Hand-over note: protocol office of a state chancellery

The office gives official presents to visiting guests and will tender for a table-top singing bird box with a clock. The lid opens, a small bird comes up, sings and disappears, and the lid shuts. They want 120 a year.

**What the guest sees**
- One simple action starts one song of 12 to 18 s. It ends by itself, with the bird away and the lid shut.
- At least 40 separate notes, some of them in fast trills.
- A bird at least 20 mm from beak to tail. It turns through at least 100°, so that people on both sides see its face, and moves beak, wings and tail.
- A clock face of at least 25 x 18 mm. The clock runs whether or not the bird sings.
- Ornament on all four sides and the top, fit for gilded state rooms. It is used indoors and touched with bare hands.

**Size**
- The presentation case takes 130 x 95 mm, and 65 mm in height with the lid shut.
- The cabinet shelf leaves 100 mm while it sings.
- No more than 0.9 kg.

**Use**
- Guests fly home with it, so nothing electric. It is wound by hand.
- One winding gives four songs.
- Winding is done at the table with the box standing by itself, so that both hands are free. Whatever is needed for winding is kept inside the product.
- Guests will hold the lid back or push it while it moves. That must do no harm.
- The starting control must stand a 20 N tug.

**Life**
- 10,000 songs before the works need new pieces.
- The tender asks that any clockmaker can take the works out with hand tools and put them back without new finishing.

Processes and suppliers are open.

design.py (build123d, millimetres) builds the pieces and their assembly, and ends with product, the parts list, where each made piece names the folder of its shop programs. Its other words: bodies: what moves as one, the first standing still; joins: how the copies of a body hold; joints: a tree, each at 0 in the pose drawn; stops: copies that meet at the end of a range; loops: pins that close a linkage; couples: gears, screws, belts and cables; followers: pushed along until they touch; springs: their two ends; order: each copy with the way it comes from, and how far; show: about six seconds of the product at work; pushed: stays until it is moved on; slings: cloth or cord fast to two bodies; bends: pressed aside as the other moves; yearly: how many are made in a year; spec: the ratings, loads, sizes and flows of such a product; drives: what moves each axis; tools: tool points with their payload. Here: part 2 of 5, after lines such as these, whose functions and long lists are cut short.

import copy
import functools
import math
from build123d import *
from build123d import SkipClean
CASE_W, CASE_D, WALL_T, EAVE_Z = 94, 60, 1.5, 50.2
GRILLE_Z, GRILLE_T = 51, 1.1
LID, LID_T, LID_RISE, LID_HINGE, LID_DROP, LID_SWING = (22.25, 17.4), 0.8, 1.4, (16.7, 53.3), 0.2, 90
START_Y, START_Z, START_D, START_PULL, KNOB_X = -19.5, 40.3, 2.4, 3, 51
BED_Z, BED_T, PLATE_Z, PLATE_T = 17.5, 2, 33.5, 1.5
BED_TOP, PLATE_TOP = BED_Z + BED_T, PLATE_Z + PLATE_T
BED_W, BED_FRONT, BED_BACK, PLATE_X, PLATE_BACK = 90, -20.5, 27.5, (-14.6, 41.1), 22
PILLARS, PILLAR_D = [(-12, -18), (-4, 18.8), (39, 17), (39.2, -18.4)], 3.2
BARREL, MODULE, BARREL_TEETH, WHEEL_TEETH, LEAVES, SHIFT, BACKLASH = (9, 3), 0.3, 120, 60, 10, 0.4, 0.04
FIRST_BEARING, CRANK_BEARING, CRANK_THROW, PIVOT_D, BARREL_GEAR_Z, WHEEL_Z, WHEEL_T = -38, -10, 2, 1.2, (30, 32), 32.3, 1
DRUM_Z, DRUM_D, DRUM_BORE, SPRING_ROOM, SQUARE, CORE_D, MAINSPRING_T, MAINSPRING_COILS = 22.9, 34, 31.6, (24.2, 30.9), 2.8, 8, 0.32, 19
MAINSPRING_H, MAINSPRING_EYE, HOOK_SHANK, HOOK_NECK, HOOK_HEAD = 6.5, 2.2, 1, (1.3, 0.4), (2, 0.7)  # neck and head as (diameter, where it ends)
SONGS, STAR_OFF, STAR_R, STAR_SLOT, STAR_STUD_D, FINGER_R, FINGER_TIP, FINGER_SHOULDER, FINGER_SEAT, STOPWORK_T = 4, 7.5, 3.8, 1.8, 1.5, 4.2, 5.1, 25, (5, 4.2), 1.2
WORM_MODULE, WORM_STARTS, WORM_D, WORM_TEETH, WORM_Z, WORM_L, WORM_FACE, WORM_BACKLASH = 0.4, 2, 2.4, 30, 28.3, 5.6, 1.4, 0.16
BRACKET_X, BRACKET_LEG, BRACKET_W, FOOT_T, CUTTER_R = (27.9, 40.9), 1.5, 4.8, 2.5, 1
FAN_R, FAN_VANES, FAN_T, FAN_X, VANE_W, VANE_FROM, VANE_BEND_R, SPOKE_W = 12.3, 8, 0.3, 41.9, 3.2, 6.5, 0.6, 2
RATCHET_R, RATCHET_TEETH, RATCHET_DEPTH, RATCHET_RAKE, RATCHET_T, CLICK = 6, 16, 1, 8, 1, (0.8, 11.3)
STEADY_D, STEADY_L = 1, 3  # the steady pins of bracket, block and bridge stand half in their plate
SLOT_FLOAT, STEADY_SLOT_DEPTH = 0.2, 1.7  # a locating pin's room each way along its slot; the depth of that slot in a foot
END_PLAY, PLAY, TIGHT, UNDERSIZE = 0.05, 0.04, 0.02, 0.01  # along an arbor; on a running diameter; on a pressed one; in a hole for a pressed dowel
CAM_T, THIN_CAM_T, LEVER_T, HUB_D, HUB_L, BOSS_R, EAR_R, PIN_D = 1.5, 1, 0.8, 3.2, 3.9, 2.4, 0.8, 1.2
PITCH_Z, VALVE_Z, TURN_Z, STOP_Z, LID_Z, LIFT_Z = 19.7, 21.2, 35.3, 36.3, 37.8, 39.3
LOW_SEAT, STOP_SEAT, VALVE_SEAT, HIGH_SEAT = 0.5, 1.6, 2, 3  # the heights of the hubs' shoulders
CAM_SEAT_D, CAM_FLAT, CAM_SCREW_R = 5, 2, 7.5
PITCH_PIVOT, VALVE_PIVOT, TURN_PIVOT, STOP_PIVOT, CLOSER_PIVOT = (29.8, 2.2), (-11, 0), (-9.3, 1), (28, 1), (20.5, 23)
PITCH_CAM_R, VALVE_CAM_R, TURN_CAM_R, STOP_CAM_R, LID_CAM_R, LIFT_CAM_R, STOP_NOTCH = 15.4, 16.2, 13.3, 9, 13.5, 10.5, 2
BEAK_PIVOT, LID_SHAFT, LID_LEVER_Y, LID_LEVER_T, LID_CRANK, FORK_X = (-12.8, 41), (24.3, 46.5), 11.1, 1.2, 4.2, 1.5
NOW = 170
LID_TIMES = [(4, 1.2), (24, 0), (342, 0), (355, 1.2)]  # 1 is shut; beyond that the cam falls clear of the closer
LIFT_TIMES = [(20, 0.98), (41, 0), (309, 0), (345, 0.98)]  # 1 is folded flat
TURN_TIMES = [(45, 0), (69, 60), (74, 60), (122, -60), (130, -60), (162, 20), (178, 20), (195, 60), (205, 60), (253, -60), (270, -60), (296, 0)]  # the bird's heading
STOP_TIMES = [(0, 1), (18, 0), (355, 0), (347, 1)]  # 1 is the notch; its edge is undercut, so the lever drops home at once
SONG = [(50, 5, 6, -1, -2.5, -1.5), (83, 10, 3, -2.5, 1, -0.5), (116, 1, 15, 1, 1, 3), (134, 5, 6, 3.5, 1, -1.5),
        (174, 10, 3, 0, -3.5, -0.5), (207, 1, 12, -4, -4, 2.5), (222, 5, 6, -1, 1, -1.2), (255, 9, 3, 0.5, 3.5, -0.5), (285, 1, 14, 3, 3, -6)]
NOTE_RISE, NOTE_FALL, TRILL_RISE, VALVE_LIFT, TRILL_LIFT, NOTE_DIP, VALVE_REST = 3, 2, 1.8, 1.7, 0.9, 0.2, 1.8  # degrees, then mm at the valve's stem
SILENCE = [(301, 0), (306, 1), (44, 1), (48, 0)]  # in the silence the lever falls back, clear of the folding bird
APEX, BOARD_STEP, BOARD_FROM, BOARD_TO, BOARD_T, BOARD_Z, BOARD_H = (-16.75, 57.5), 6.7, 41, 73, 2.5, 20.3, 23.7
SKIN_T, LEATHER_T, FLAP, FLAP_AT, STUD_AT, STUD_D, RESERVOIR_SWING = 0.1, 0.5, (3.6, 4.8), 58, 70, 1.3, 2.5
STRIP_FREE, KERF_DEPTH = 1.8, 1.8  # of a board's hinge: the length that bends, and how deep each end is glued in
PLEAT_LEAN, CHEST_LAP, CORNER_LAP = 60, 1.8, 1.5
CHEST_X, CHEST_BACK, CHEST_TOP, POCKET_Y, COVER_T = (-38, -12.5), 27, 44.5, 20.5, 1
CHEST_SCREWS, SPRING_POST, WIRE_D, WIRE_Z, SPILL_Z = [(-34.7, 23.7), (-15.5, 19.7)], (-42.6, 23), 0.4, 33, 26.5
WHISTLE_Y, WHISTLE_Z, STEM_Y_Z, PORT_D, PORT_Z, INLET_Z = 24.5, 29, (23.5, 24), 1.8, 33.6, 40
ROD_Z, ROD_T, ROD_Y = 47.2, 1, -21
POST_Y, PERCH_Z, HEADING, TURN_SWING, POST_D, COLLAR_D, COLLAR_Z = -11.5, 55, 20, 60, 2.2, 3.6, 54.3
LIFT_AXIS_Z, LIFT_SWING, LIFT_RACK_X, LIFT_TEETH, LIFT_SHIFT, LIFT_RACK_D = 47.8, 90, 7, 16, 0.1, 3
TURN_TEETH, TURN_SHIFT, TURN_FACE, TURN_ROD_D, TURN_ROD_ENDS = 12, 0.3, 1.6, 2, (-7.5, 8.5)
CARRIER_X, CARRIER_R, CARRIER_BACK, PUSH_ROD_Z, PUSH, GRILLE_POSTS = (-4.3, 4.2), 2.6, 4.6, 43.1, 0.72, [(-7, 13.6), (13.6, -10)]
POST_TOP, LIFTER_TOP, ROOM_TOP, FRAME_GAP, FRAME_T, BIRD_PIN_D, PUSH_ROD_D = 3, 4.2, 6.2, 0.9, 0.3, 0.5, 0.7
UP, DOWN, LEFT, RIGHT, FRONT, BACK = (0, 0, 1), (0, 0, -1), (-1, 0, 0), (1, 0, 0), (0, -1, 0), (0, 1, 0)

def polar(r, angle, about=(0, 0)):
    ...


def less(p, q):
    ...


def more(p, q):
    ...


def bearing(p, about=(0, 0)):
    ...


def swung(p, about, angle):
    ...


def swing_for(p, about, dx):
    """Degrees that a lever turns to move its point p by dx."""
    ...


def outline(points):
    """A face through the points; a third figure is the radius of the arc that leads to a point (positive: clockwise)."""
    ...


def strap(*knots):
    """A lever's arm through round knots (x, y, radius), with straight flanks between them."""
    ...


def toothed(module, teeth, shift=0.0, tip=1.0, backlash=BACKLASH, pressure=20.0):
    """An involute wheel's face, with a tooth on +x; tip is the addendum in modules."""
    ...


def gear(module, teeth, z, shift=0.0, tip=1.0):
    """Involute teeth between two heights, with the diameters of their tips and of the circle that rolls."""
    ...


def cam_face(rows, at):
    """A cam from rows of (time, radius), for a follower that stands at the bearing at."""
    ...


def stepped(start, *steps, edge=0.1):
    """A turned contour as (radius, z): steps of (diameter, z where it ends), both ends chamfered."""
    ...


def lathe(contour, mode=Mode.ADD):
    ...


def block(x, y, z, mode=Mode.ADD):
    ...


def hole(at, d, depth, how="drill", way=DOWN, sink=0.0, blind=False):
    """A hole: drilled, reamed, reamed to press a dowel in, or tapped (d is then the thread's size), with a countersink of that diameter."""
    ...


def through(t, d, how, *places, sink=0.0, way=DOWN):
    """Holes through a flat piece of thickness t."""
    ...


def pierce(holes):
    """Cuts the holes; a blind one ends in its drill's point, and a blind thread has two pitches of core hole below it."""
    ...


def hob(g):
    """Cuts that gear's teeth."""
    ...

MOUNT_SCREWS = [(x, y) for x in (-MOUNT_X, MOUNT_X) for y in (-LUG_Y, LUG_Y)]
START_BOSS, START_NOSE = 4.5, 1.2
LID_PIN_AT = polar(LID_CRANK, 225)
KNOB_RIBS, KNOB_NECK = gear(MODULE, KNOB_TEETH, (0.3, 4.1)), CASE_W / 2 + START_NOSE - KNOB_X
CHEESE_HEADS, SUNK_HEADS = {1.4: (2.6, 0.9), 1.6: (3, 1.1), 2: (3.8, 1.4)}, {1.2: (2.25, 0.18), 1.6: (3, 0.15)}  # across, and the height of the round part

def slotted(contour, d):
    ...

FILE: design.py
@functools.cache
def make_cheese_screw(d, length):
    return slotted(stepped(-length, (d, 0), CHEESE_HEADS[d]), d)


@functools.cache
def make_sunk_screw(d, length):
    across, rim = SUNK_HEADS[d]
    return slotted([(d / 2 - 0.1, -length), (d / 2, 0.1 - length), (d / 2, (d - across) / 2 - 0.05), (across / 2, -0.05), (across / 2 - 0.3, rim - 0.1)], d)


@functools.cache
def make_wood_screw():
    return slotted([(0.1, -6), (0.8, -4.8), (0.8, -0.8), (1.6, 0)], 1.6)


@functools.cache
def make_shoulder_screw(d, thread, shoulder_d, shoulder, head_d, head):
    return slotted(stepped(-thread, (d, 0), (shoulder_d - PLAY, shoulder), (head_d, shoulder + head), edge=d / 14), d)


@functools.cache
def make_dowel(d, length):
    with BuildPart() as pin:
        lathe(stepped(0, (d, length), edge=d / 10))
    return pin.part


def make_nut():
    with BuildPart() as nut:
        with BuildSketch():
            RegularPolygon(2, 6, major_radius=False)
            Circle(1, mode=Mode.SUBTRACT)
        extrude(amount=1.6)
    return nut.part


# Coil springs as (outside, wire, coils, free length, fitted length). Those that pull are measured inside their loops, and each is drawn as a tube
PULL_SPRING, PISTON_SPRING = (1.6, 0.18, 30, 7.9, 11), (1.6, 0.18, 50, 11.5, 17)
START_SPRING, VALVE_SPRING, RACK_SPRING = (3.8, 0.3, 14, 23, 18.5), (2.4, 0.15, 12, 13.5, 10.2), (2.6, 0.22, 7, 8.6, 6.6)
TURN_SPRING, LIFTER_SPRING = (1.8, 0.16, 12, 11, 7), (1.4, 0.12, 5, 2.8, ROOM_TOP - LIFTER_TOP)
LID_SPRING, CLOSER_SPRING = (2.3, 0.25, 12, 6.6, 8.4), (2.6, 0.35, 14, 8.7, 14.1)  # with the lid shut they give 22 and 27 N mm at the lid lever, and its weight 13
FAN_SPRING = (2.9, 0.22, 3, 3.2, 2)  # the fan slips at 0.2 N mm, five times its drag


def coil(outside, wire, coils, free, fitted):
    with BuildPart() as spring:
        with BuildSketch():
            Circle(outside / 2)
            Circle(outside / 2 - wire, mode=Mode.SUBTRACT)
        extrude(amount=fitted)
    return spring.part


def make_pull_spring():
    return coil(*PULL_SPRING)


def make_lid_spring():
    return coil(*LID_SPRING)


def make_closer_spring():
    return coil(*CLOSER_SPRING)


def make_fan_spring():
    return coil(*FAN_SPRING)


def make_piston_spring():
    return coil(*PISTON_SPRING)


def make_start_spring():
    return coil(*START_SPRING)


def make_valve_spring():
    return coil(*VALVE_SPRING)


def make_rack_spring():
    return coil(*RACK_SPRING)


def make_turn_spring():
    return coil(*TURN_SPRING)


def make_lifter_spring():
    return coil(*LIFTER_SPRING)


def turned(contour, holes=(), teeth=None, flats=None):
    with BuildPart() as piece:
        lathe(contour)
        if teeth:
            hob(teeth)
        if flats:
            mill_flats(*flats)
        pierce(holes)
    return piece.part


def flat(t, shapes, holes=(), windows=()):
    with BuildPart() as piece:
        with BuildSketch():
            add(shapes)
            if windows:
                add(windows, mode=Mode.SUBTRACT)
        extrude(amount=t)
        pierce(holes)
    return piece.part


def disc(d, at=(0, 0)):
    return Pos(*at) * Face(Wire([Edge.make_circle(d / 2)]))


def oblong(x, y):
    return outline([(x[0], y[0]), (x[1], y[0]), (x[1], y[1]), (x[0], y[1])])


def flatted(d, to_flat, *bearings):
    """A circle with a flat toward each of those bearings."""
    return disc(d).cut(*(Rot(0, 0, a) * oblong((to_flat, d), (-d, d)) for a in bearings)).face()


def mill_flats(to_flat, z, *bearings):
    """Cuts such flats on the piece that is being built, between two heights."""
    extrude([Pos(0, 0, z[0]) * Rot(0, 0, a) * oblong((to_flat, to_flat + 2), (-3, 3)) for a in bearings], z[1] - z[0], dir=UP, mode=Mode.SUBTRACT)


# ================================================================ where the movement's axes stand: all
FIRST = polar(MODULE * (BARREL_TEETH + LEAVES) / 2, FIRST_BEARING, BARREL)
CRANK = polar(MODULE * (WHEEL_TEETH + LEAVES) / 2, CRANK_BEARING, FIRST)
WORM_ANGLE = math.asin(WORM_STARTS * WORM_MODULE / WORM_D)
WORM_LEAD, WORM_WHEEL_D = math.pi * WORM_D * math.tan(WORM_ANGLE), WORM_MODULE * WORM_TEETH / math.cos(WORM_ANGLE)
WORM_Y = CRANK[1] + (WORM_WHEEL_D + WORM_D) / 2
TURN_PINION = gear(MODULE, TURN_TEETH, (0, TURN_FACE), TURN_SHIFT, 0.8)
LIFT_PINION = gear(MODULE, LIFT_TEETH, (LIFT_RACK_X - LIFT_RACK_D / 2, LIFT_RACK_X + LIFT_RACK_D / 2), LIFT_SHIFT)
LIFT_AXIS_Y = POST_Y - TURN_PINION["rolls"] / 2 + MODULE - TURN_ROD_D / 2
LIFT_RACK_Z = LIFT_AXIS_Z - LIFT_PINION["rolls"] / 2 + MODULE - LIFT_RACK_D / 2
TURN_RATE, LIFT_RATE = math.radians(MODULE * TURN_TEETH / 2), math.radians(MODULE * LIFT_TEETH / 2)  # mm of rack a degree
RATCHET_Z = BED_Z - END_PLAY - RATCHET_T
BLOCK_Y = (4, LID_LEVER_Y - LID_LEVER_T / 2 - END_PLAY)
# A pulling spring hooks through an eye, and drops over an anchor's head into its neck. The necks lie this far from the anchors' shoulders.
EYE_HOLE, ANCHOR_NECK, ANCHOR_HEAD, LEVER_LOOP, CLICK_LOOP, PISTON_LOOP = 0.6, 0.6, 1.2, 2.4, 1.2, WHISTLE_Z - BED_TOP
# Each as (the eye, its height, the bearing of the anchor, the height of its neck, the spring).
PULLS = {"valve lever": ((-7, -7.5), VALVE_Z + CAM_T / 2, -90, BED_TOP + LEVER_LOOP, PULL_SPRING), "click": (more(CLICK, (0, 3.5)), RATCHET_Z + RATCHET_T / 2, 180, BED_Z - CLICK_LOOP, PULL_SPRING),
         "stop lever": ((27.4, -10), STOP_Z + CAM_T / 2, 200, PLATE_TOP + LEVER_LOOP, PULL_SPRING), "piston": ((32, 21.5), WHISTLE_Z, 180, WHISTLE_Z, PISTON_SPRING),
         "lid closer": ((28.5, 14.4), LID_Z + CAM_T / 2, 45, PLATE_TOP + LEVER_LOOP, CLOSER_SPRING)}
ANCHORS = {name: polar(math.sqrt(coiled[4] ** 2 - (neck - z) ** 2), way, at) for name, (at, z, way, neck, coiled) in PULLS.items()}
LID_ANCHOR = (33.8, PLATE_TOP + FOOT_T / 2)
LID_EAR = polar(LID_SPRING[4], 73, LID_ANCHOR)
BRACKET_SCREWS, BRIDGE_SCREWS, BLOCK_SCREWS = [(x, WORM_Y) for x in (32.7, 36.1)], [(-1, -18.6), (11.2, -18.6)], [(31.6, 5.7), (31.6, 8.75)]
BRACKET_PINS, BRIDGE_PINS, BLOCK_PINS = [(x, WORM_Y) for x in (29.6, 39.2)], [(-3.8, -19), (8, -17.5)], [(27.6, 9), (36.5, 5.4)]
COCK_X, COCK_Y, COCK_T = (-14.3, -11.5), POST_Y + 3.45, 2


def on_board(k, r, across=0.0):
    """The place r from the apex on board k (0 is the right one), and across to its left."""
    return polar(across, -180 - k * BOARD_STEP, polar(r, -90 - k * BOARD_STEP, APEX))


def steady_hole(at, z=0.0):
    """A hole in a foot, a close fit on its first steady pin."""
    return hole((*at, z), STEADY_D + UNDERSIZE, STEADY_L / 2 + 0.3, "ream", UP, blind=True)


def pin_slot(first, second, z=0.0, d=STEADY_D, depth=STEADY_SLOT_DEPTH):
    """A slot that rises from z, for the second of two locating pins. It points at the first, so it clocks the piece and leaves their distance free."""
    return {"ends": [polar(s * SLOT_FLOAT, bearing(first, second), second) for s in (-1, 1)], "w": d + PLAY, "z": z, "depth": depth}


def slot_face(slot):
    return strap(*((*end, slot["w"] / 2) for end in slot["ends"]))


def mill_slot(slot):
    """Cuts such a slot in the piece that is being built."""
    extrude(Pos(0, 0, slot["z"]) * slot_face(slot), slot["depth"], dir=UP, mode=Mode.SUBTRACT)


SPILL_POST = on_board(3, FLAP_AT, 7)

# ================================================================ frame: all
BED_HOLES = (through(BED_T, 2, "ream", *PILLARS, SPRING_POST, SPILL_POST) + through(BED_T, 4, "ream", BARREL)
             + through(BED_T, PIVOT_D, "ream", FIRST, CRANK, *(ANCHORS[name] for name in ("piston", "valve lever", "click")))
             + through(BED_T, 1.6, "tap", *MOUNT_SCREWS) + through(BED_T, 1.4, "tap", PITCH_PIVOT, VALVE_PIVOT, CLICK) + through(BED_T, 1.7, "drill", *CHEST_SCREWS, sink=3.3, way=UP)
             + through(BED_T, 1.6, "drill", *BRACKET_SCREWS) + through(BED_T, STEADY_D, "press", *BRACKET_PINS))
PLATE_HOLES = (through(PLATE_T, 2.05, "drill", *PILLARS) + through(PLATE_T, 6, "ream", BARREL) + through(PLATE_T, PIVOT_D, "ream", FIRST, ANCHORS["stop lever"], ANCHORS["lid closer"]) + through(PLATE_T, 2, "ream", CRANK, GRILLE_POSTS[0])
               + through(PLATE_T, 1.4, "tap", *BRIDGE_SCREWS, *BLOCK_SCREWS, TURN_PIVOT, STOP_PIVOT, CLOSER_PIVOT) + through(PLATE_T, STEADY_D, "press", *BRIDGE_PINS, *BLOCK_PINS))


def make_bedplate():
    with BuildPart() as plate:
        with BuildSketch():
            with Locations((0, (BED_FRONT + BED_BACK) / 2)):
                RectangleRounded(BED_W, BED_BACK - BED_FRONT, 1)
            add(oblong((FAN_X - 0.9, BED_W), (WORM_Y - 9.2, WORM_Y + 9.2)), mode=Mode.SUBTRACT)  # the fan's way
            add(Pos(*PULLS["click"][0]) * strap((0.4, 0, 1), (-4.5, 0, 1)), mode=Mode.SUBTRACT)  # for the loop of the click's spring
            add(oblong((CASE_W / 2 - START_BOSS - 0.3, BED_W), (BED_FRONT - 1, START_Y + 2.8)), mode=Mode.SUBTRACT)  # to pass the start rod's boss
        extrude(amount=BED_T)
        pierce(BED_HOLES)
    return plate.part


def make_top_plate():
    with BuildPart() as plate:
        with BuildSketch():
            with Locations((sum(PLATE_X) / 2, (BED_FRONT + PLATE_BACK) / 2)):
                RectangleRounded(PLATE_X[1] - PLATE_X[0], PLATE_BACK - BED_FRONT, 1.5)
            with Locations((PLATE_X[1], PLATE_BACK)):  # under the lid closer and its anchor
                RectangleRounded(PLATE_X[1] - CLOSER_PIVOT[0] + 3, 8, 1.5, align=(Align.MAX, Align.CENTER))
            add(oblong((PLATE_X[0] - 1, -8.9), (POST_Y - 0.8, POST_Y + 0.8)), mode=Mode.SUBTRACT)  # the beak crank's way
            add(oblong((PLATE_X[0] - 1, CHEST_X[1] + 0.5), (APEX[1] - BOARD_FROM - 0.5, BED_BACK)), mode=Mode.SUBTRACT)  # beside the air chest
            add(oblong((PLATE_X[0] - 1, COCK_X[1] - 0.8), (COCK_Y - 0.03, COCK_Y + COCK_T + 0.03)), mode=Mode.SUBTRACT)  # for its cock
        extrude(amount=PLATE_T)
        pierce(PLATE_HOLES)
    return plate.part


PILLAR = stepped(BED_Z + 0.1, (2 + TIGHT, BED_TOP), (PILLAR_D, PLATE_Z), (2, PLATE_TOP + 2.2))
PILLAR_THREAD = (2, PLATE_TOP - 0.5, PILLAR[-1][1])


def make_pillar():
    return turned(PILLAR)


LEVER_ANCHOR, CLICK_ANCHOR, PISTON_ANCHOR = (stepped(-1.4, (PIN_D + TIGHT, 0), (1.8, loop - 0.5), (ANCHOR_NECK, loop + 0.5), (ANCHOR_HEAD, loop + 0.85)) for loop in (LEVER_LOOP, CLICK_LOOP, PISTON_LOOP))


def make_lever_anchor():
    return turned(LEVER_ANCHOR)


def make_click_anchor():
    return turned(CLICK_ANCHOR)


def make_piston_anchor():
    return turned(PISTON_ANCHOR)


EAR_TOP = 43.5
LONG_POST, SHORT_POST = (stepped(z - 1.4, (2 + TIGHT, z), (2.6, GRILLE_Z)) for z in (PLATE_TOP, EAR_TOP))
POST_THREAD = [hole((0, 0, GRILLE_Z), 1.2, 2.6, "tap", blind=True)]


def make_long_post():
    return turned(LONG_POST, POST_THREAD)


def make_short_post():
    return turned(SHORT_POST, POST_THREAD)


# ================================================================ motor: all
BARREL_GEAR, CAM_TOP, COVER_D = gear(MODULE, BARREL_TEETH, BARREL_GEAR_Z, -SHIFT), LIFT_Z + THIN_CAM_T, DRUM_BORE + 0.4
SPRING_Z, HOOK_ANGLES, COVER_Z = sum(SPRING_ROOM) / 2, (-45, 12), VALVE_Z + CAM_T
COVER_KEY, COVER_KEY_Z, KEY_NOTCH = (0.8, 3), (COVER_Z + SPRING_ROOM[0]) / 2, (1, 1.1)  # a pin in the cover's edge times the song cams to the others
DRUM = stepped(DRUM_Z, (DRUM_D, BARREL_GEAR_Z[0]), (BARREL_GEAR["d"], BARREL_GEAR_Z[1]), (8, PLATE_Z - END_PLAY), (6 - PLAY, TURN_Z), (CAM_SEAT_D - PLAY, CAM_TOP - END_PLAY))
DRUM_ROOM = [(COVER_D / 2, DRUM_Z), (COVER_D / 2, SPRING_ROOM[0]), (DRUM_BORE / 2, SPRING_ROOM[0]), (DRUM_BORE / 2, SPRING_ROOM[1])]
DRUM_HOLES = [hole((0, 0, SPRING_ROOM[1]), 3, 2.6, "ream", UP, blind=True), hole((0, 0, DRUM[-1][1]), 2, 3.6, "tap", blind=True),
              hole((*polar(DRUM_D / 2, HOOK_ANGLES[1]), SPRING_Z), HOOK_SHANK, (DRUM_D - DRUM_BORE) / 2 + 0.1, "drill", (*polar(-1, HOOK_ANGLES[1]), 0), 1.6)]


def make_barrel():
    with BuildPart() as barrel:
        lathe(DRUM)
        lathe(DRUM_ROOM, Mode.SUBTRACT)
        hob(BARREL_GEAR)
        block((CAM_FLAT - PLAY / 2, 5), (-5, 5), (TURN_Z, CAM_TOP), Mode.SUBTRACT)  # the flat that drives the cams
        block((-DRUM_D, 1 - DRUM_BORE / 2), (-KEY_NOTCH[0] / 2, KEY_NOTCH[0] / 2), (DRUM_Z, DRUM_Z + KEY_NOTCH[1]), Mode.SUBTRACT)
        pierce(DRUM_HOLES)
    return barrel.part


FINGER_WAY = 90
STAR_WAY = FINGER_WAY + NOW  # at rest the finger points at the star wheel
CAM_SCREWS, CAM_PINS, STAR_AT = [polar(CAM_SCREW_R, a) for a in (0, 150)], [polar(CAM_SCREW_R + 3, a) for a in (30, 180)], polar(STAR_OFF, STAR_WAY)
BARREL_COVER = stepped(COVER_Z, (COVER_D + 3 * TIGHT, SPRING_ROOM[0]))
BARREL_COVER_HOLES = [*(hole((*at, SPRING_ROOM[0]), d, SPRING_ROOM[0] - COVER_Z, how) for d, how, places in ((FINGER_SEAT[0], "ream", [(0, 0)]), (1.2, "tap", CAM_SCREWS), (PIN_D, "press", CAM_PINS), (STAR_STUD_D, "press", [STAR_AT])) for at in places),
                      hole((-COVER_D / 2, 0, COVER_KEY_Z), COVER_KEY[0], COVER_KEY[1] - 0.9, "press", RIGHT, blind=True)]


def make_barrel_cover():
    return turned(BARREL_COVER, BARREL_COVER_HOLES)


SQUARE_Z, CROSS_PIN_D = (10, BED_Z - END_PLAY), 0.6
ARBOR = stepped(SQUARE_Z[0], (4 - PLAY, BED_TOP), (FINGER_SEAT[0] - PLAY, SPRING_ROOM[0] + END_PLAY), (CORE_D, SPRING_ROOM[1] - END_PLAY), (3 - PLAY, SPRING_ROOM[1] + 2))
ARBOR_FLATS = (FINGER_SEAT[1] - PLAY) / 2, (BED_TOP, COVER_Z), FINGER_WAY, FINGER_WAY + 180
ARBOR_HOLES = [hole((SQUARE / 2, 0, RATCHET_Z - CROSS_PIN_D / 2), CROSS_PIN_D, SQUARE, "press", LEFT), hole((*polar(CORE_D / 2, HOOK_ANGLES[0]), SPRING_Z), HOOK_SHANK, 3.4, "ream", (*polar(-1, HOOK_ANGLES[0]), 0), blind=True)]


def make_barrel_arbor():
    with BuildPart() as arbor:
        lathe(ARBOR)
        with BuildSketch(Plane.XY.offset(SQUARE_Z[0])):
            Circle(3)
            Rectangle(SQUARE, SQUARE, mode=Mode.SUBTRACT)
        extrude(amount=SQUARE_Z[1] - SQUARE_Z[0], mode=Mode.SUBTRACT)
        mill_flats(*ARBOR_FLATS)
        pierce(ARBOR_HOLES)
    return arbor.part


# Each hook stops on its shoulder, and its head keeps the spring's eye down. The barrel's is riveted into a countersink.
ARBOR_HOOK = stepped(-3, (HOOK_SHANK + TIGHT, 0), HOOK_NECK, HOOK_HEAD)
BARREL_HOOK = [(0.8, (DRUM_BORE - DRUM_D) / 2), (HOOK_SHANK / 2, (DRUM_BORE - DRUM_D) / 2 + 0.3), (HOOK_SHANK / 2, 0), *ARBOR_HOOK[3:]]


def make_arbor_hook():
    return turned(ARBOR_HOOK)


def make_barrel_hook():
    return turned(BARREL_HOOK)


def finger_seat():
    return flatted(FINGER_SEAT[0], FINGER_SEAT[1] / 2, 0, 180)


def make_stop_finger():
    """The stopwork lets the spring work over four turns only, short of fully wound. This finger, on the arbor, moves the star wheel on by a slot each turn.
    The spring is set up by five and a half turns before the finger goes on."""
    relief = [polar(FINGER_R + 1, FINGER_SHOULDER + 3), polar(FINGER_R, FINGER_SHOULDER), polar(FINGER_R - 0.8, FINGER_SHOULDER - 4), (FINGER_R - 0.8, 0.5)]
    with BuildPart() as finger:
        with BuildSketch():
            Circle(FINGER_R)
            add(outline(relief + [(x, -y) for x, y in relief[::-1]]), mode=Mode.SUBTRACT)
            add(strap((FINGER_R - 1.2, 0, 0.55), (FINGER_TIP - 0.5, 0, 0.5)))
            add(finger_seat(), mode=Mode.SUBTRACT)
        extrude(amount=STOPWORK_T)
    return finger.part


STAR_BORE = through(STOPWORK_T, STAR_STUD_D + PLAY, "ream", (0, 0))


def make_star_wheel():
    """Its full tooth, on +x, butts against a shoulder of the finger."""
    step = 360 / (SONGS + 1)
    slots = [Rot(0, 0, (k + 0.5) * step) * strap((STAR_OFF - FINGER_TIP + 0.6, 0, STAR_SLOT / 2), (STAR_OFF, 0, STAR_SLOT / 2)) for k in range(SONGS + 1)]
    hollows = [disc(2 * FINGER_R + 0.16, polar(STAR_OFF, (k + 1) * step)) for k in range(SONGS)]
    return flat(STOPWORK_T, disc(2 * STAR_R), STAR_BORE, slots + hollows)


def make_mainspring():
    """A spiral of half circles that runs out clockwise, with an eye near each end that passes a hook's head."""
    first, last, over, steps = CORE_D / 2 + 0.03, DRUM_BORE / 2 - MAINSPRING_T - 0.03, HOOK_HEAD[1], 2 * MAINSPRING_COILS - 4
    radii = [first, first, *(first + over + (last - first - 2 * over) * k / steps for k in range(steps + 1)), last, last]
    ends = [r * (-1) ** k for k, r in enumerate(radii)]
    eyes = [(r, a - way * math.degrees((MAINSPRING_EYE - HOOK_NECK[0] - PLAY) / 2 / r), way) for r, a, way in zip((first, last + MAINSPRING_T), HOOK_ANGLES, (1, -1))]
    faces = [[x + math.copysign(t, x) for x in ends] for t in (0, MAINSPRING_T)]
    with BuildPart() as spring:
        with BuildSketch(Plane.XY.offset(SPRING_Z - MAINSPRING_H / 2)):
            with BuildLine():
                for xs in faces:
                    for a, b in zip(xs, xs[1:]):
                        ThreePointArc((a, 0), ((a + b) / 2, (b - a) / 2), (b, 0))
                for k in (0, -1):
                    Line((faces[0][k], 0), (faces[1][k], 0))
            make_face()
        extrude(amount=MAINSPRING_H)
        pierce([hole((*polar(r, a), SPRING_Z), MAINSPRING_EYE, MAINSPRING_T + 0.1, way=(*polar(way, a), 0)) for r, a, way in eyes])
    return spring.part


# The teeth are raked, and the click's pivot lies outside the line of their thrust: the load draws it in.
CLICK_AT, CLICK_RECOIL = 189, 2.5  # the key turns that many degrees past a tooth before the click drops
TOOTH_ROOT, TOOTH_WAY = polar(RATCHET_R - RATCHET_DEPTH, CLICK_AT), CLICK_AT - RATCHET_RAKE


def make_ratchet():
    step = 360 / RATCHET_TEETH
    rim = outline([swung(corner, (0, 0), k * step) for k in range(RATCHET_TEETH) for corner in (TOOTH_ROOT, polar(RATCHET_DEPTH, TOOTH_WAY, TOOTH_ROOT))])
    return flat(RATCHET_T, rim, windows=oblong(*[(-SQUARE / 2 - 0.03, SQUARE / 2 + 0.03)] * 2))


def arm(pivot, *knots):
    """An arm through those knots, drawn about its pivot."""
    return strap(*[(*less(knot, pivot), knot[2]) for knot in knots])


def ear(pivot, name):
    return disc(2 * EAR_R, less(PULLS[name][0], pivot))


def eye(pivot, name, t=LEVER_T):
    return through(t, EYE_HOLE, "drill", less(PULLS[name][0], pivot))


CLICK_HOLES = through(RATCHET_T, 2, "ream", (0, 0)) + eye(CLICK, "click", RATCHET_T)


def make_click():
    """Its end lies flat on a tooth's face."""
    end = [polar(along, TOOTH_WAY, more(BARREL, TOOTH_ROOT)) for along in (0.15, RATCHET_DEPTH + 0.5)]
    blade = [*end, polar(1.6, 200, CLICK), polar(1.6, 0, CLICK), polar(RATCHET_R + 0.3, CLICK_AT - 360 / RATCHET_TEETH, BARREL)]
    return flat(RATCHET_T, [outline([less(corner, CLICK) for corner in blade]), arm(CLICK, (*CLICK, 1.7), (*PULLS["click"][0], EAR_R))], CLICK_HOLES)


# ================================================================ train and governor: all
FIRST_PINION, CRANK_PINION = gear(MODULE, LEAVES, (BARREL_GEAR_Z[0] - 0.5, WHEEL_Z), SHIFT, 0.8), gear(MODULE, LEAVES, (WHEEL_Z - 0.6, PLATE_Z - END_PLAY), SHIFT, 0.8)
FIRST_WHEEL, WORM_WHEEL_Z = gear(MODULE, WHEEL_TEETH, (0, WHEEL_T), -SHIFT), WORM_Z - WORM_FACE / 2
FIRST_ARBOR = stepped(BED_Z + 0.2, (PIVOT_D - PLAY, BED_TOP + END_PLAY), (2, FIRST_PINION["z"][0]), (FIRST_PINION["d"], WHEEL_Z), (2 + TIGHT, PLATE_Z - END_PLAY), (PIVOT_D - PLAY, PLATE_TOP - 0.1))
CRANK_ARBOR = stepped(BED_Z + 0.2, (PIVOT_D - PLAY, BED_TOP + END_PLAY), (1.8, WORM_WHEEL_Z), (2 + TIGHT, WORM_WHEEL_Z + WORM_FACE), (2.4, CRANK_PINION["z"][0]), (CRANK_PINION["d"], CRANK_PINION["z"][1]), (2 - PLAY, PLATE_TOP + 0.1), (1.8 + TIGHT, PLATE_TOP + 4))


def make_first_arbor():
    return turned(FIRST_ARBOR, teeth=FIRST_PINION)


def make_crank_arbor():
    return turned(CRANK_ARBOR, teeth=CRANK_PINION)


WHEEL_BORE, WORM_WHEEL_BORE = through(WHEEL_T, 2, "ream", (0, 0)), through(WORM_FACE, 2, "ream", (0, 0))


def make_first_wheel(hobbed=True):
    with BuildPart() as wheel:
        with BuildSketch():
            Circle(FIRST_WHEEL["d"] / 2)
            with PolarLocations(4.8, 5):
                Circle(2.2, mode=Mode.SUBTRACT)
        extrude(amount=WHEEL_T)
        if hobbed:
            hob(FIRST_WHEEL)
        pierce(WHEEL_BORE)
    return wheel.part


WORM_WHEEL = stepped(0, (WORM_WHEEL_D + 2 * WORM_MODULE, WORM_FACE))
WORM_WHEEL_TWIST = math.degrees(WORM_FACE * math.tan(WORM_ANGLE) / (WORM_WHEEL_D / 2))


def make_worm_wheel():
    """Right-handed helical teeth; one lies on +x at the underside."""
    slant = math.cos(WORM_ANGLE)
    section = toothed(WORM_MODULE / slant, WORM_TEETH, tip=slant, pressure=math.degrees(math.atan(math.tan(math.radians(20)) / slant)))
    with BuildPart() as wheel:
        add(Solid.extrude_linear_with_rotation(section, (0, 0, 0), (0, 0, WORM_FACE), WORM_WHEEL_TWIST))
        pierce(WORM_WHEEL_BORE)
    return wheel.part


WORM_ROOT, WORM_TIP, WORM_ENDS = WORM_D / 2 - 1.25 * WORM_MODULE, WORM_D / 2 + WORM_MODULE, [x - CRANK[0] for x in BRACKET_X]
STONE_D, STONE_T = 1.6, 0.5  # the worm's thrust bears with a point on an end stone, so that its wheel can always start it
WORM = [(0.15, WORM_ENDS[0] + STONE_T)] + stepped(WORM_ENDS[0] + STONE_T + 0.1, (1 - PLAY, WORM_ENDS[0] + BRACKET_LEG + 0.15), (2 * WORM_ROOT - 0.05, -WORM_L / 2), (2 * WORM_TIP, WORM_L / 2), (2 * WORM_ROOT - 0.05, WORM_ENDS[1] - BRACKET_LEG - END_PLAY),
               (1 - PLAY, WORM_ENDS[1] + 0.1), (0.9 + TIGHT / 2, WORM_ENDS[1] + 1.7))[1:]
WORM_GROOVE = WORM_LEAD / WORM_STARTS / 2 + WORM_BACKLASH - 2.5 * WORM_MODULE * math.tan(math.radians(20))  # its width at the root


def make_worm():
    """Two right-handed starts; a groove crosses +x at z = 0."""
    flare = (WORM_TIP + 0.1 - WORM_ROOT) * math.tan(math.radians(20))
    section = Plane.XZ * outline([(WORM_ROOT, -WORM_GROOVE / 2), (WORM_TIP + 0.1, -WORM_GROOVE / 2 - flare), (WORM_TIP + 0.1, WORM_GROOVE / 2 + flare), (WORM_ROOT, WORM_GROOVE / 2)])
    groove = Solid.sweep(section, Edge.make_helix(WORM_LEAD, WORM_LEAD, WORM_D / 2), is_frenet=True)
    with BuildPart() as worm:
        lathe(WORM)
        for k in range(-5, 3):
            add(Pos(0, 0, k * WORM_LEAD / WORM_STARTS) * groove, mode=Mode.SUBTRACT)
    return worm.part


BUSH_D, END_PLATE_L, END_PLATE_T = 3.4, 3.2, 0.5
BRACKET_HOLES = [*(hole((x, 0, WORM_Z - BED_TOP), d, BRACKET_LEG, "ream", LEFT) for x, d in ((BRACKET_X[1], BUSH_D), (BRACKET_X[0] + BRACKET_LEG, 1))),
                 hole((BRACKET_X[0], 0, WORM_Z - BED_TOP), STONE_D + 0.05, STONE_T, way=RIGHT, blind=True), hole((BRACKET_X[0], 0, WORM_Z - BED_TOP - END_PLATE_L), 1.4, BRACKET_LEG, "tap", RIGHT),
                 *through(FOOT_T, 1.4, "tap", *((x, 0) for x, y in BRACKET_SCREWS)), steady_hole((BRACKET_PINS[0][0], 0))]
BRACKET_SLOT = pin_slot(*((x, 0) for x, y in BRACKET_PINS))


def make_worm_bracket(drilled=True):
    top = WORM_Z - BED_TOP + BRACKET_W / 2
    with BuildPart() as bracket:
        block(BRACKET_X, (-BRACKET_W / 2, BRACKET_W / 2), (0, top))
        block((BRACKET_X[0] + BRACKET_LEG, BRACKET_X[1] - BRACKET_LEG), (-BRACKET_W, BRACKET_W), (FOOT_T, top), Mode.SUBTRACT)
        fillet(bracket.edges().filter_by(Axis.Y).group_by(Axis.Z)[1], CUTTER_R)
        if drilled:
            mill_slot(BRACKET_SLOT)
            pierce(BRACKET_HOLES)
    return bracket.part


WORM_BUSH, WORM_BUSH_BORE = stepped(0, (BUSH_D + TIGHT, BRACKET_LEG)), through(BRACKET_LEG, 1, "ream", (0, 0))
# The fan is free on its collet, and a spring under the cap presses it against the flange: it runs on when the train is stopped.
FAN_CAP_Z, FAN_CAP_T = FAN_T + FAN_SPRING[4], 0.9
FAN_COLLET = stepped(BRACKET_X[1] + 0.1 - FAN_X, (3.4, 0), (2 - PLAY, FAN_CAP_Z), (1.5 + TIGHT, FAN_CAP_Z + FAN_CAP_T))
FAN_COLLET_BORE, FAN_BORE = [hole((0, 0, FAN_COLLET[0][1]), 0.9, 2, "ream", UP, blind=True)], through(FAN_T, 2, "ream", (0, 0))
FAN_CAP, FAN_CAP_BORE = stepped(0, (3.4, FAN_CAP_T)), through(FAN_CAP_T, 1.5, "ream", (0, 0))


def make_fan_cap():
    return turned(FAN_CAP, FAN_CAP_BORE)


def make_end_plate():
    """It backs the end stone; x runs down from the worm's axis."""
    return flat(END_PLATE_T, strap((0, 0, 1.3), (END_PLATE_L, 0, 1.7)), windows=disc(1.6, (END_PLATE_L, 0)))


def make_end_stone():
    return turned(stepped(0, (STONE_D, STONE_T), edge=0.05))


def make_worm_bush():
    return turned(WORM_BUSH, WORM_BUSH_BORE)


def make_fan_collet():
    return turned(FAN_COLLET, FAN_COLLET_BORE)


def make_fan():
    """A star of spokes, each with a vane folded up from its edge."""
    y, t, inner, outer = SPOKE_W / 2, FAN_T, VANE_BEND_R, VANE_BEND_R + FAN_T
    vane = outline([(y, 0), (y + outer, outer, -outer), (y + outer, VANE_W), (y + inner, VANE_W), (y + inner, outer), (y, t, inner)])
    with BuildPart() as fan:
        with BuildSketch():
            Circle(3.2)
            with PolarLocations(FAN_R / 2, FAN_VANES):
                Rectangle(FAN_R, SPOKE_W)
        extrude(amount=t)
        pierce(FAN_BORE)
        with PolarLocations(0, FAN_VANES):
            add(Solid.extrude(Plane.YZ.offset(VANE_FROM) * vane, (FAN_R - VANE_FROM, 0, 0)))
    return fan.part


# The stop lever catches a pin that stands out from the crank, square to the line from the lever's pivot.
# The crank is pressed on with that pin at the catch and the barrel at rest; the lever then drops half a turn before the pin comes round.
CRANK_D, STOP_PIN, STOP_PIN_Z, CATCH_R, CATCH_W = 5.6, (1, 4), STOP_Z + CAM_T / 2, 4.4, 1.4
CATCH_WAY = bearing(STOP_PIVOT, CRANK) - math.degrees(math.acos(CATCH_R / math.dist(STOP_PIVOT, CRANK)))

CRANK_BOSS = stepped(PLATE_TOP + 0.1, (CRANK_D, ROD_Z - 3.6), (2 * CRANK_THROW + 3, ROD_Z))
CRANK_HOLES = [hole((0, 0, CRANK_BOSS[0][1]), 1.8, 4.6, "ream", UP, blind=True), hole((0, -CRANK_THROW, ROD_Z), 1.4, 2.1, "tap", blind=True),
               hole((*polar(CRANK_D / 2, CATCH_WAY), STOP_PIN_Z), STOP_PIN[0], CRANK_D / 2 - 0.5, "press", (*polar(-1, CATCH_WAY), 0))]
CRANK_PIN, STUD = more(CRANK, (0, -CRANK_THROW)), on_board(1, STUD_AT)
ROD_EYES = through(ROD_T, 2, "ream", (0, 0), less(STUD, CRANK_PIN))


def make_crank():
    return turned(CRANK_BOSS, CRANK_HOLES)


def make_pump_rod():
    """It bows forward to pass the bird's bridge."""
    return flat(ROD_T, [arm(CRANK_PIN, (*CRANK_PIN, 1.1), (23, ROD_Y, 1), (-15, ROD_Y, 1), (*STUD, 1.1)), disc(4), disc(4, less(STUD, CRANK_PIN))], ROD_EYES)


# ================================================================ levers and the cams that they read: all
NOSE_R, CLOSER_NOSE_R, TALL_PIN_D = 0.25, 1.5, 1.5
PITCH_NOSE, VALVE_NOSE, TURN_NOSE, STOP_NOSE = (polar(r + NOSE_R, at, BARREL) for r, at in ((PITCH_CAM_R, 22), (VALVE_CAM_R, 162.5), (TURN_CAM_R, 150), (STOP_CAM_R, -54)))
PISTON_PIN, VALVE_PIN, BEAK_PUSHER = (PITCH_PIVOT[0], WHISTLE_Y), (-9, STEM_Y_Z[0]), (-11.8, POST_Y)
TURN_PIN, START_END, STOP_DROP = (TURN_ROD_ENDS[0] - TALL_PIN_D / 2, LIFT_AXIS_Y), (STOP_PIVOT[0], START_Y), 8.3
LIFT_PIN = (LIFT_RACK_X, BARREL[1] - math.sqrt((LIFT_CAM_R + TALL_PIN_D / 2) ** 2 - (LIFT_RACK_X - BARREL[0]) ** 2))
# A lever is pressed on its hub down to the shoulder, which sets it square and level with its cam.
LOW_HUB, STOP_HUB, VALVE_HUB, HIGH_HUB = (stepped(0, (2 * BOSS_R - 0.4, seat), (HUB_D + TIGHT, HUB_L)) for seat in (LOW_SEAT, STOP_SEAT, VALVE_SEAT, HIGH_SEAT))
HUB_BORE = through(HUB_L, 2, "ream", (0, 0))


def make_low_hub():
    return turned(LOW_HUB, HUB_BORE)


def make_stop_hub():
    return turned(STOP_HUB, HUB_BORE)


def make_valve_hub():
    return turned(VALVE_HUB, HUB_BORE)


def make_high_hub():
    return turned(HIGH_HUB, HUB_BORE)


def lever_holes(pivot, *pins):
    return through(LEVER_T, HUB_D, "ream", (0, 0)) + through(LEVER_T, PIN_D, "press", *(less(pin, pivot) for pin in pins))


TURN_RIVET_D, TURN_FLANGE_D = 1.6, 2.9
PITCH_HOLES = lever_holes(PITCH_PIVOT, PISTON_PIN)
VALVE_HOLES = lever_holes(VALVE_PIVOT, VALVE_PIN, BEAK_PUSHER) + eye(VALVE_PIVOT, "valve lever")
TURN_HOLES = lever_holes(TURN_PIVOT) + through(LEVER_T, TURN_RIVET_D, "ream", less(TURN_PIN, TURN_PIVOT))
STOP_HOLES = lever_holes(STOP_PIVOT) + eye(STOP_PIVOT, "stop lever")
CLOSER_HOLES = lever_holes(CLOSER_PIVOT) + eye(CLOSER_PIVOT, "lid closer")
BEAK_CRANK_HOLES = lever_holes(BEAK_PIVOT)


def make_pitch_lever():
    p = PITCH_PIVOT
    return flat(LEVER_T, [disc(2 * BOSS_R), arm(p, (*PISTON_PIN, 1.2), (*p, 1.2)), arm(p, (p[0], 10.2, 1.1), (*PITCH_NOSE, NOSE_R))], PITCH_HOLES)


def make_valve_lever():
    p = VALVE_PIVOT
    arms = [arm(p, (*VALVE_PIN, 1.15), (*p, 1.15), (*BEAK_PUSHER, 1.15)), arm(p, (-10.2, 9, 0.9), (*VALVE_NOSE, NOSE_R)), arm(p, (-11.4, -6, 0.8), (*PULLS["valve lever"][0], 0.6))]
    return flat(LEVER_T, [disc(2 * BOSS_R), *arms, ear(p, "valve lever")], VALVE_HOLES)


def make_turn_lever():
    p = TURN_PIVOT
    arms = [arm(p, (*TURN_PIN, TURN_FLANGE_D / 2), (-7.6, -7, 1.8), (*p, 1.8)), arm(p, (*p, 1.5), (-6.8, 10.9, 1), (*TURN_NOSE, NOSE_R))]
    return flat(LEVER_T, [disc(2 * BOSS_R), *arms], TURN_HOLES)


TURN_POST = [(1.15, -0.3), (1.15, 0), (TURN_RIVET_D / 2, 0), *stepped(0, (TURN_RIVET_D, LEVER_T), (TURN_FLANGE_D, LEVER_T + 0.8), (2, 7), (TALL_PIN_D, 13.8))[2:]]


def make_turn_pin():
    """Riveted into the lever, against its flange."""
    return turned(TURN_POST)


def make_stop_lever():
    """Its nose drops into the stop cam's notch, and the crank's pin then runs against the end of its catch."""
    p = STOP_PIVOT
    end = swung(polar(STOP_PIN[0] / 2 + 0.02, CATCH_WAY + 90, polar(CATCH_R, CATCH_WAY, CRANK)), p, STOP_DROP)
    catch = Rot(0, 0, bearing(end, p)) * oblong((0, math.dist(end, p)), (-CATCH_W / 2, CATCH_W / 2))
    arms = [arm(p, (*STOP_NOSE, NOSE_R), (*polar(3.4, bearing(STOP_NOSE, p) + 85, STOP_NOSE), 0.7), (*p, 1.2)), arm(p, (*p, 1.2), (*START_END, 0.9))]
    return flat(LEVER_T, [disc(2 * BOSS_R), catch, *arms, ear(p, "stop lever")], STOP_HOLES)


def under_nose(nose, pivot, pin, push):
    """The cam's radius that moves the lever's pin by push along x."""
    return math.dist(swung(nose, pivot, swing_for(pin, pivot, push)), BARREL) - NOSE_R


# A reamed hole and a slot set each song cam on the barrel's cover: the valve cam on the two pins, the pitch cam on the star wheel's stud and the first pin.
# The stopwork lies in a window of the valve cam, and the pitch cam keeps it there.
CAM_CLEAR_D = 1.4  # ISO 273 medium for M1.2; the second pin also stands free in such a hole of the pitch cam
PITCH_CAM_HOLES = through(CAM_T, STAR_STUD_D + PLAY, "ream", STAR_AT) + through(CAM_T, CAM_CLEAR_D, "drill", CAM_PINS[1]) + through(CAM_T, CAM_CLEAR_D, "drill", *CAM_SCREWS, sink=2.5, way=UP)
VALVE_CAM_HOLES = through(CAM_T, PIN_D + UNDERSIZE, "ream", CAM_PINS[0]) + through(CAM_T, CAM_CLEAR_D, "drill", *CAM_SCREWS)
PITCH_CAM_SLOT, VALVE_CAM_SLOT = pin_slot(STAR_AT, CAM_PINS[0], d=PIN_D, depth=CAM_T), pin_slot(*CAM_PINS, d=PIN_D, depth=CAM_T)
NOTES = [(start + k * step, step, first + (last - first) * k / max(count - 1, 1), slide) for start, count, step, first, last, slide in SONG for k in range(count)]


def make_pitch_cam():
    """The piston slides within each note."""
    rows = [row for start, step, place, slide in NOTES for row in ((start + 1, place), (start + (step if step > 10 else 1 + 0.45 * step), place + slide))]
    rows = sorted([*rows, (NOW - 3, 0)])
    rim = cam_face([(time, under_nose(PITCH_NOSE, PITCH_PIVOT, PISTON_PIN, place)) for time, place in rows], bearing(PITCH_NOSE, BARREL))
    return flat(CAM_T, rim, PITCH_CAM_HOLES, [disc(FINGER_SEAT[0] + 0.5), slot_face(PITCH_CAM_SLOT)])


def make_valve_cam():
    """A tooth for each note; those of the trills are low and pointed."""
    rows = {time: VALVE_REST * quiet for time, quiet in SILENCE} | {NOW - 3: 0, NOW + 3: 0}
    for start, step, _, _ in NOTES:
        crest = {start + NOTE_RISE: -VALVE_LIFT, start + step - NOTE_FALL: -VALVE_LIFT} if step > NOTE_RISE + NOTE_FALL else {start + TRILL_RISE: -TRILL_LIFT}
        rows |= {start: NOTE_DIP, **crest, start + step: NOTE_DIP}
    rim = cam_face([(time, under_nose(VALVE_NOSE, VALVE_PIVOT, VALVE_PIN, push)) for time, push in sorted(rows.items())], bearing(VALVE_NOSE, BARREL))
    return flat(CAM_T, rim, VALVE_CAM_HOLES, [strap((0, 0, FINGER_TIP + 0.4), (*STAR_AT, STAR_R + 0.4)), slot_face(VALVE_CAM_SLOT)])


def cam_seat():
    return flatted(CAM_SEAT_D, CAM_FLAT, 0)


def motion_cam(rows, follower, t=THIN_CAM_T):
    return flat(t, cam_face(rows, bearing(follower, BARREL)), windows=cam_seat())


def make_turn_cam():
    return motion_cam([(time, under_nose(TURN_NOSE, TURN_PIVOT, TURN_PIN, (heading - HEADING) * TURN_RATE)) for time, heading in TURN_TIMES], TURN_NOSE)


def make_stop_cam():
    return motion_cam([(time, STOP_CAM_R - STOP_NOTCH * notch) for time, notch in STOP_TIMES], STOP_NOSE, CAM_T)


def make_lift_cam():
    return motion_cam([(time, math.dist(less(LIFT_PIN, (0, folded * LIFT_SWING * LIFT_RATE)), BARREL) - TALL_PIN_D / 2) for time, folded in LIFT_TIMES], LIFT_PIN)


# Springs alone move the lid, so a finger may open or shut it at any time. A light one on the lid lever opens it; a stronger one on the closer
# pushes the lever's toe and holds the lid down. The cam only draws the closer back.
LID_PIN_OPEN, LID_PIN_SHUT = (more(LID_HINGE, swung(LID_PIN_AT, (0, 0), a)) for a in (-LID_SWING, 0))
FORK, FORK_PINS = [(FORK_X, LID_PIN_OPEN[1] + z) for z in (-0.8, 1)], [(15.4, 5), (14.6, 4)]  # where each pin ends, short of knuckle and shield, and its length
LID_ROCK = math.degrees(math.asin((FORK[1][1] - LID_SHAFT[1]) / math.dist(FORK[1], LID_SHAFT)) - math.asin((LID_PIN_SHUT[1] + 0.8 - LID_SHAFT[1]) / math.dist(FORK[1], LID_SHAFT)))
LID_TOE_R, PUSHER_R, PUSHER_GAP = 0.8, 1.1, 0.3
LID_TOE = polar(LID_SHAFT[1] - PLATE_TOP - HIGH_SEAT - LEVER_T / 2, -90, LID_SHAFT)
PUSHER, CLOSER_NOSE = (LID_TOE[0] - LID_TOE_R - PUSHER_GAP - PUSHER_R, LID_LEVER_Y - 0.3), polar(LID_CAM_R + CLOSER_NOSE_R, 90, BARREL)
CLOSER_SWING = swing_for(PUSHER, CLOSER_PIVOT, PUSHER_GAP + swung(LID_TOE, LID_SHAFT, LID_ROCK)[0] - LID_TOE[0])


def make_lid_closer():
    p = CLOSER_PIVOT
    arms = [arm(p, (*CLOSER_NOSE, CLOSER_NOSE_R), (*p, 1.6), (*PUSHER, PUSHER_R)), arm(p, (*p, 1.4), (*PULLS["lid closer"][0], EAR_R + 0.2))]
    return flat(LEVER_T, [disc(2 * BOSS_R), *arms], CLOSER_HOLES)


def make_lid_cam():
    """The path of the nose's centre, less its radius."""
    at, noses = bearing(CLOSER_NOSE, BARREL), [(time, swung(CLOSER_NOSE, CLOSER_PIVOT, shut * CLOSER_SWING)) for time, shut in LID_TIMES]
    path = cam_face([(time + at - bearing(nose, BARREL), math.dist(nose, BARREL)) for time, nose in noses], at)
    rim = Face(path.outer_wire().offset_2d(-CLOSER_NOSE_R))
    return flat(CAM_T, rim, windows=cam_seat())


CAM_WASHER_T = 0.5


def make_cam_washer():
    return flat(CAM_WASHER_T, disc(7), windows=disc(2.2))


# The rock shaft lies along z here, from the lid lever forward.
ROCK_SHAFT = stepped(-LID_LEVER_Y - LID_LEVER_T / 2, (1.8 + TIGHT, -LID_LEVER_Y + LID_LEVER_T / 2), (2.5 - PLAY, END_PLAY - BLOCK_Y[0]), (3.6, 1 - BLOCK_Y[0]))
BLOCK_HOLES = [hole((LID_SHAFT[0], BLOCK_Y[0], LID_SHAFT[1] - PLATE_TOP), 2.5, BLOCK_Y[1] - BLOCK_Y[0], "ream", BACK), *through(FOOT_T, 1.6, "drill", *BLOCK_SCREWS), steady_hole(BLOCK_PINS[0]),
               hole((LID_ANCHOR[0], BLOCK_Y[1], FOOT_T / 2), PIN_D, 1.8, "ream", FRONT, blind=True)]
BLOCK_SLOT = pin_slot(*BLOCK_PINS)
LID_LEVER_HOLES = through(LID_LEVER_T, 1.8, "ream", (0, 0)) + through(LID_LEVER_T, EYE_HOLE, "drill", less(LID_EAR, LID_SHAFT)) + through(LID_LEVER_T, 0.8, "press", *(less(at, LID_SHAFT) for at in FORK))


def make_rock_shaft():
    return turned(ROCK_SHAFT)


def make_shaft_block(drilled=True):
    (x, z), r = less(LID_SHAFT, (0, PLATE_TOP)), 2.5
    (left, right, toe), c = (26.2, 29, BLOCK_PINS[1][0] + 1.6), CUTTER_R
    side = outline([(left, 0), (toe, 0), (toe, FOOT_T), (right + c, FOOT_T), (right, FOOT_T + c, c), (right, z), (right - r, z + r, -r), (x, z + r), (x, z - r, -r - 0.001), (left - c, z - r), (left, z - r - c, c)])
    with BuildPart() as bearing_block:
        extrude(Plane.XZ.offset(-BLOCK_Y[0]) * side, BLOCK_Y[1] - BLOCK_Y[0], dir=BACK)
        if drilled:
            mill_slot(BLOCK_SLOT)
            pierce(BLOCK_HOLES)
    return bearing_block.part


def make_lid_lever():
    """Its head rises through the grille, where two pins straddle the lid's; its tail takes the spring, and its toe hangs before the closer."""
    p = LID_SHAFT
    return flat(LID_LEVER_T, [arm(p, *((*at, 0.85) for at in FORK[::-1]), (FORK_X + 0.4, 49.7, 0.85), (*p, 1.2), (*LID_EAR, EAR_R)), arm(p, (*p, 1.3), (*LID_TOE, LID_TOE_R)), disc(4)], LID_LEVER_HOLES)


CRANK_TOE, PADDLE_R = (BEAK_PUSHER[0] + PIN_D / 2 + 0.7, 24.3), 0.6
COCK_THREAD = through(COCK_T, 1.4, "tap", (0, 0))


def make_beak_crank():
    """It passes the valve lever's stroke on to the bird's push rod."""
    p = BEAK_PIVOT
    return flat(LEVER_T, [disc(2 * BOSS_R), arm(p, (*CRANK_TOE, 0.7), (-10.1, 27.5, 0.6), (-13.7, 34, 0.8), (*p, 1), (0, PUSH_ROD_Z - PADDLE_R, PADDLE_R))], BEAK_CRANK_HOLES)


def make_beak_cock():
    (x0, x1), (x, z) = COCK_X, BEAK_PIVOT
    side = [(x0, PLATE_Z), (x1 - 0.83, PLATE_Z), (x1 - 0.83, PLATE_TOP), (x1, PLATE_TOP), (x1, z + 1.8), (x0, z + 1.8)]
    return flat(COCK_T, outline([less(corner, BEAK_PIVOT) for corner in side]), COCK_THREAD)


START_FACE = CASE_W / 2 - START_BOSS
START_HEAD = START_FACE - START_SPRING[4]
START_ROD = stepped(START_HEAD - 1, (8, START_HEAD), (3, START_FACE - START_PULL), (START_D - PLAY, KNOB_X + KNOB_NECK), (1.5, KNOB_X + KNOB_NECK + 1.2), (2, KNOB_X + KNOB_NECK + 3.8))
START_THREAD = (2, KNOB_X + KNOB_NECK + 1.2, START_ROD[-1][1])


def make_start_rod():
    """Pulled by the knob, its head draws the stop lever out of the notch."""
    return turned(START_ROD)


# ================================================================ bellows: all
TAPER, LEAN, BOARD_EDGES = math.radians(BOARD_STEP / 2), math.radians(PLEAT_LEAN), (BOARD_Z, BOARD_Z + BOARD_H)
GAPS = [on_board(k + 0.5, BOARD_FROM / math.cos(TAPER)) for k in range(3)]
# Pockets in the chest's back as (x, z, floor): the wind chest round the flaps and round the valve, the second pump's inlet, the duct from valve to whistle, and the wind chest's shallow side.
POCKETS = [((-27, -16), (31.2, 36.8), POCKET_Y), ((-27, -19), (21.3, 33), POCKET_Y + 0.8), ((-27, -21), (37.8, 43.3), POCKET_Y), ((-17.5, -15.5), (22.5, 30.2), STEM_Y_Z[0] - 0.5), ((-31, -25), (21.3, 36.8), POCKET_Y + 1.6)]
VALVE_D, VALVE_L, FOOT_D, FOOT_L = 4, 7, 3, 3
CHEST_HOLES = [*(hole((x, floor, z), PORT_D, floor - y + 0.6, way=FRONT) for (x, y), z, floor in [(GAPS[0], PORT_Z, POCKET_Y), (GAPS[1], PORT_Z, POCKET_Y), (GAPS[1], INLET_Z, POCKET_Y), (GAPS[2], PORT_Z, POCKETS[4][2])]),
               hole((CHEST_X[1], *STEM_Y_Z), VALVE_D, VALVE_L, way=LEFT), hole((CHEST_X[1], WHISTLE_Y, WHISTLE_Z), FOOT_D, FOOT_L + 0.3, way=LEFT), *(hole((*at, BED_TOP), 1.1, 4.5, way=UP, blind=True) for at in CHEST_SCREWS)]
REBATE_TO, HINGED = BOARD_FROM - CHEST_LAP - 0.1, (1, 3)


def facets(r):
    """A line across the chest from left to right, square to each board at r from the apex."""
    left = on_board(3, r, (on_board(3, r)[0] - CHEST_X[0]) / math.cos(math.radians(3 * BOARD_STEP)))
    return [left, *(on_board(k + 0.5, r / math.cos(TAPER)) for k in (2, 1, 0)), (CHEST_X[1], APEX[1] - r)]


def keel(r):
    """How deep a pleat sinks between two boards, at r from the apex."""
    return (r * math.sin(TAPER) - BOARD_T / 2) * math.tan(LEAN)


def pleat_groove():
    """The V of a pleat, with the cone where its cutter stops; x runs from the apex, and z out of the boards' edges."""
    foot, vee = Pos(REBATE_TO, 0, -keel(REBATE_TO)), outline([(0, 0), polar(4, FOLD / 2), polar(4, 180 - FOLD / 2)])
    return [foot * Rot(0, bearing((1, keel(1) - keel(0))), 0) * Solid.extrude(Plane.YZ * vee, (2 * CHEST_LAP, 0, 0)), foot * Pos(0, 0, -0.05) * Solid.make_cone(0, 3 / math.tan(LEAN), 3)]


def make_air_chest():
    """It has a facet for each board and a kerf for each hinge. Its front edges are rebated and grooved to the gussets' section, as a bed for their ends."""
    with BuildPart() as chest:
        extrude(Pos(0, 0, BED_TOP) * outline([(CHEST_X[0], CHEST_BACK), *facets(BOARD_FROM), (CHEST_X[1], CHEST_BACK)]), CHEST_TOP - BED_TOP)
        for z, way, turn in zip(BOARD_EDGES, (DOWN, UP), (FLIPPED, Rot())):
            extrude(Pos(0, 0, z) * outline(facets(REBATE_TO) + facets(BOARD_TO)[::-1]), 1, dir=way, mode=Mode.SUBTRACT)
            add([radial(k + 0.5, 0, z) * turn * cutter for k in range(3) for cutter in pleat_groove()], mode=Mode.SUBTRACT)
        extrude([radial(k, BOARD_FROM, BED_TOP) * oblong((-KERF_DEPTH, 1), (-LEATHER_T / 2, LEATHER_T / 2)) for k in HINGED], CHEST_TOP - BED_TOP, dir=UP, mode=Mode.SUBTRACT)
        for x, z, floor in POCKETS:
            with BuildSketch(Plane.XZ.offset(-floor)):
                with Locations((sum(x) / 2, sum(z) / 2)):
                    RectangleRounded(x[1] - x[0], z[1] - z[0], 0.8)
            extrude(amount=floor - CHEST_BACK, mode=Mode.SUBTRACT)
        pierce(CHEST_HOLES)
    return chest.part


def make_chest_cover():
    return flat(COVER_T, oblong(CHEST_X, (BED_TOP + 0.1, CHEST_TOP)), windows=disc(2, (GAPS[1][0], INLET_Z)))


def board(holes=(), hinged=False):
    """x runs from the apex. A hinged board stands off the chest, and has a kerf in its end."""
    start = BOARD_FROM + STRIP_FREE * hinged
    kerf = oblong((start, start + KERF_DEPTH), BOARD_EDGES)
    with BuildPart() as plank:
        extrude(oblong((start, BOARD_TO), BOARD_EDGES), BOARD_T)
        if hinged:
            extrude(Pos(0, 0, BOARD_T / 2) * kerf, LEATHER_T / 2, both=True, mode=Mode.SUBTRACT)
        pierce(holes)
    return plank.part
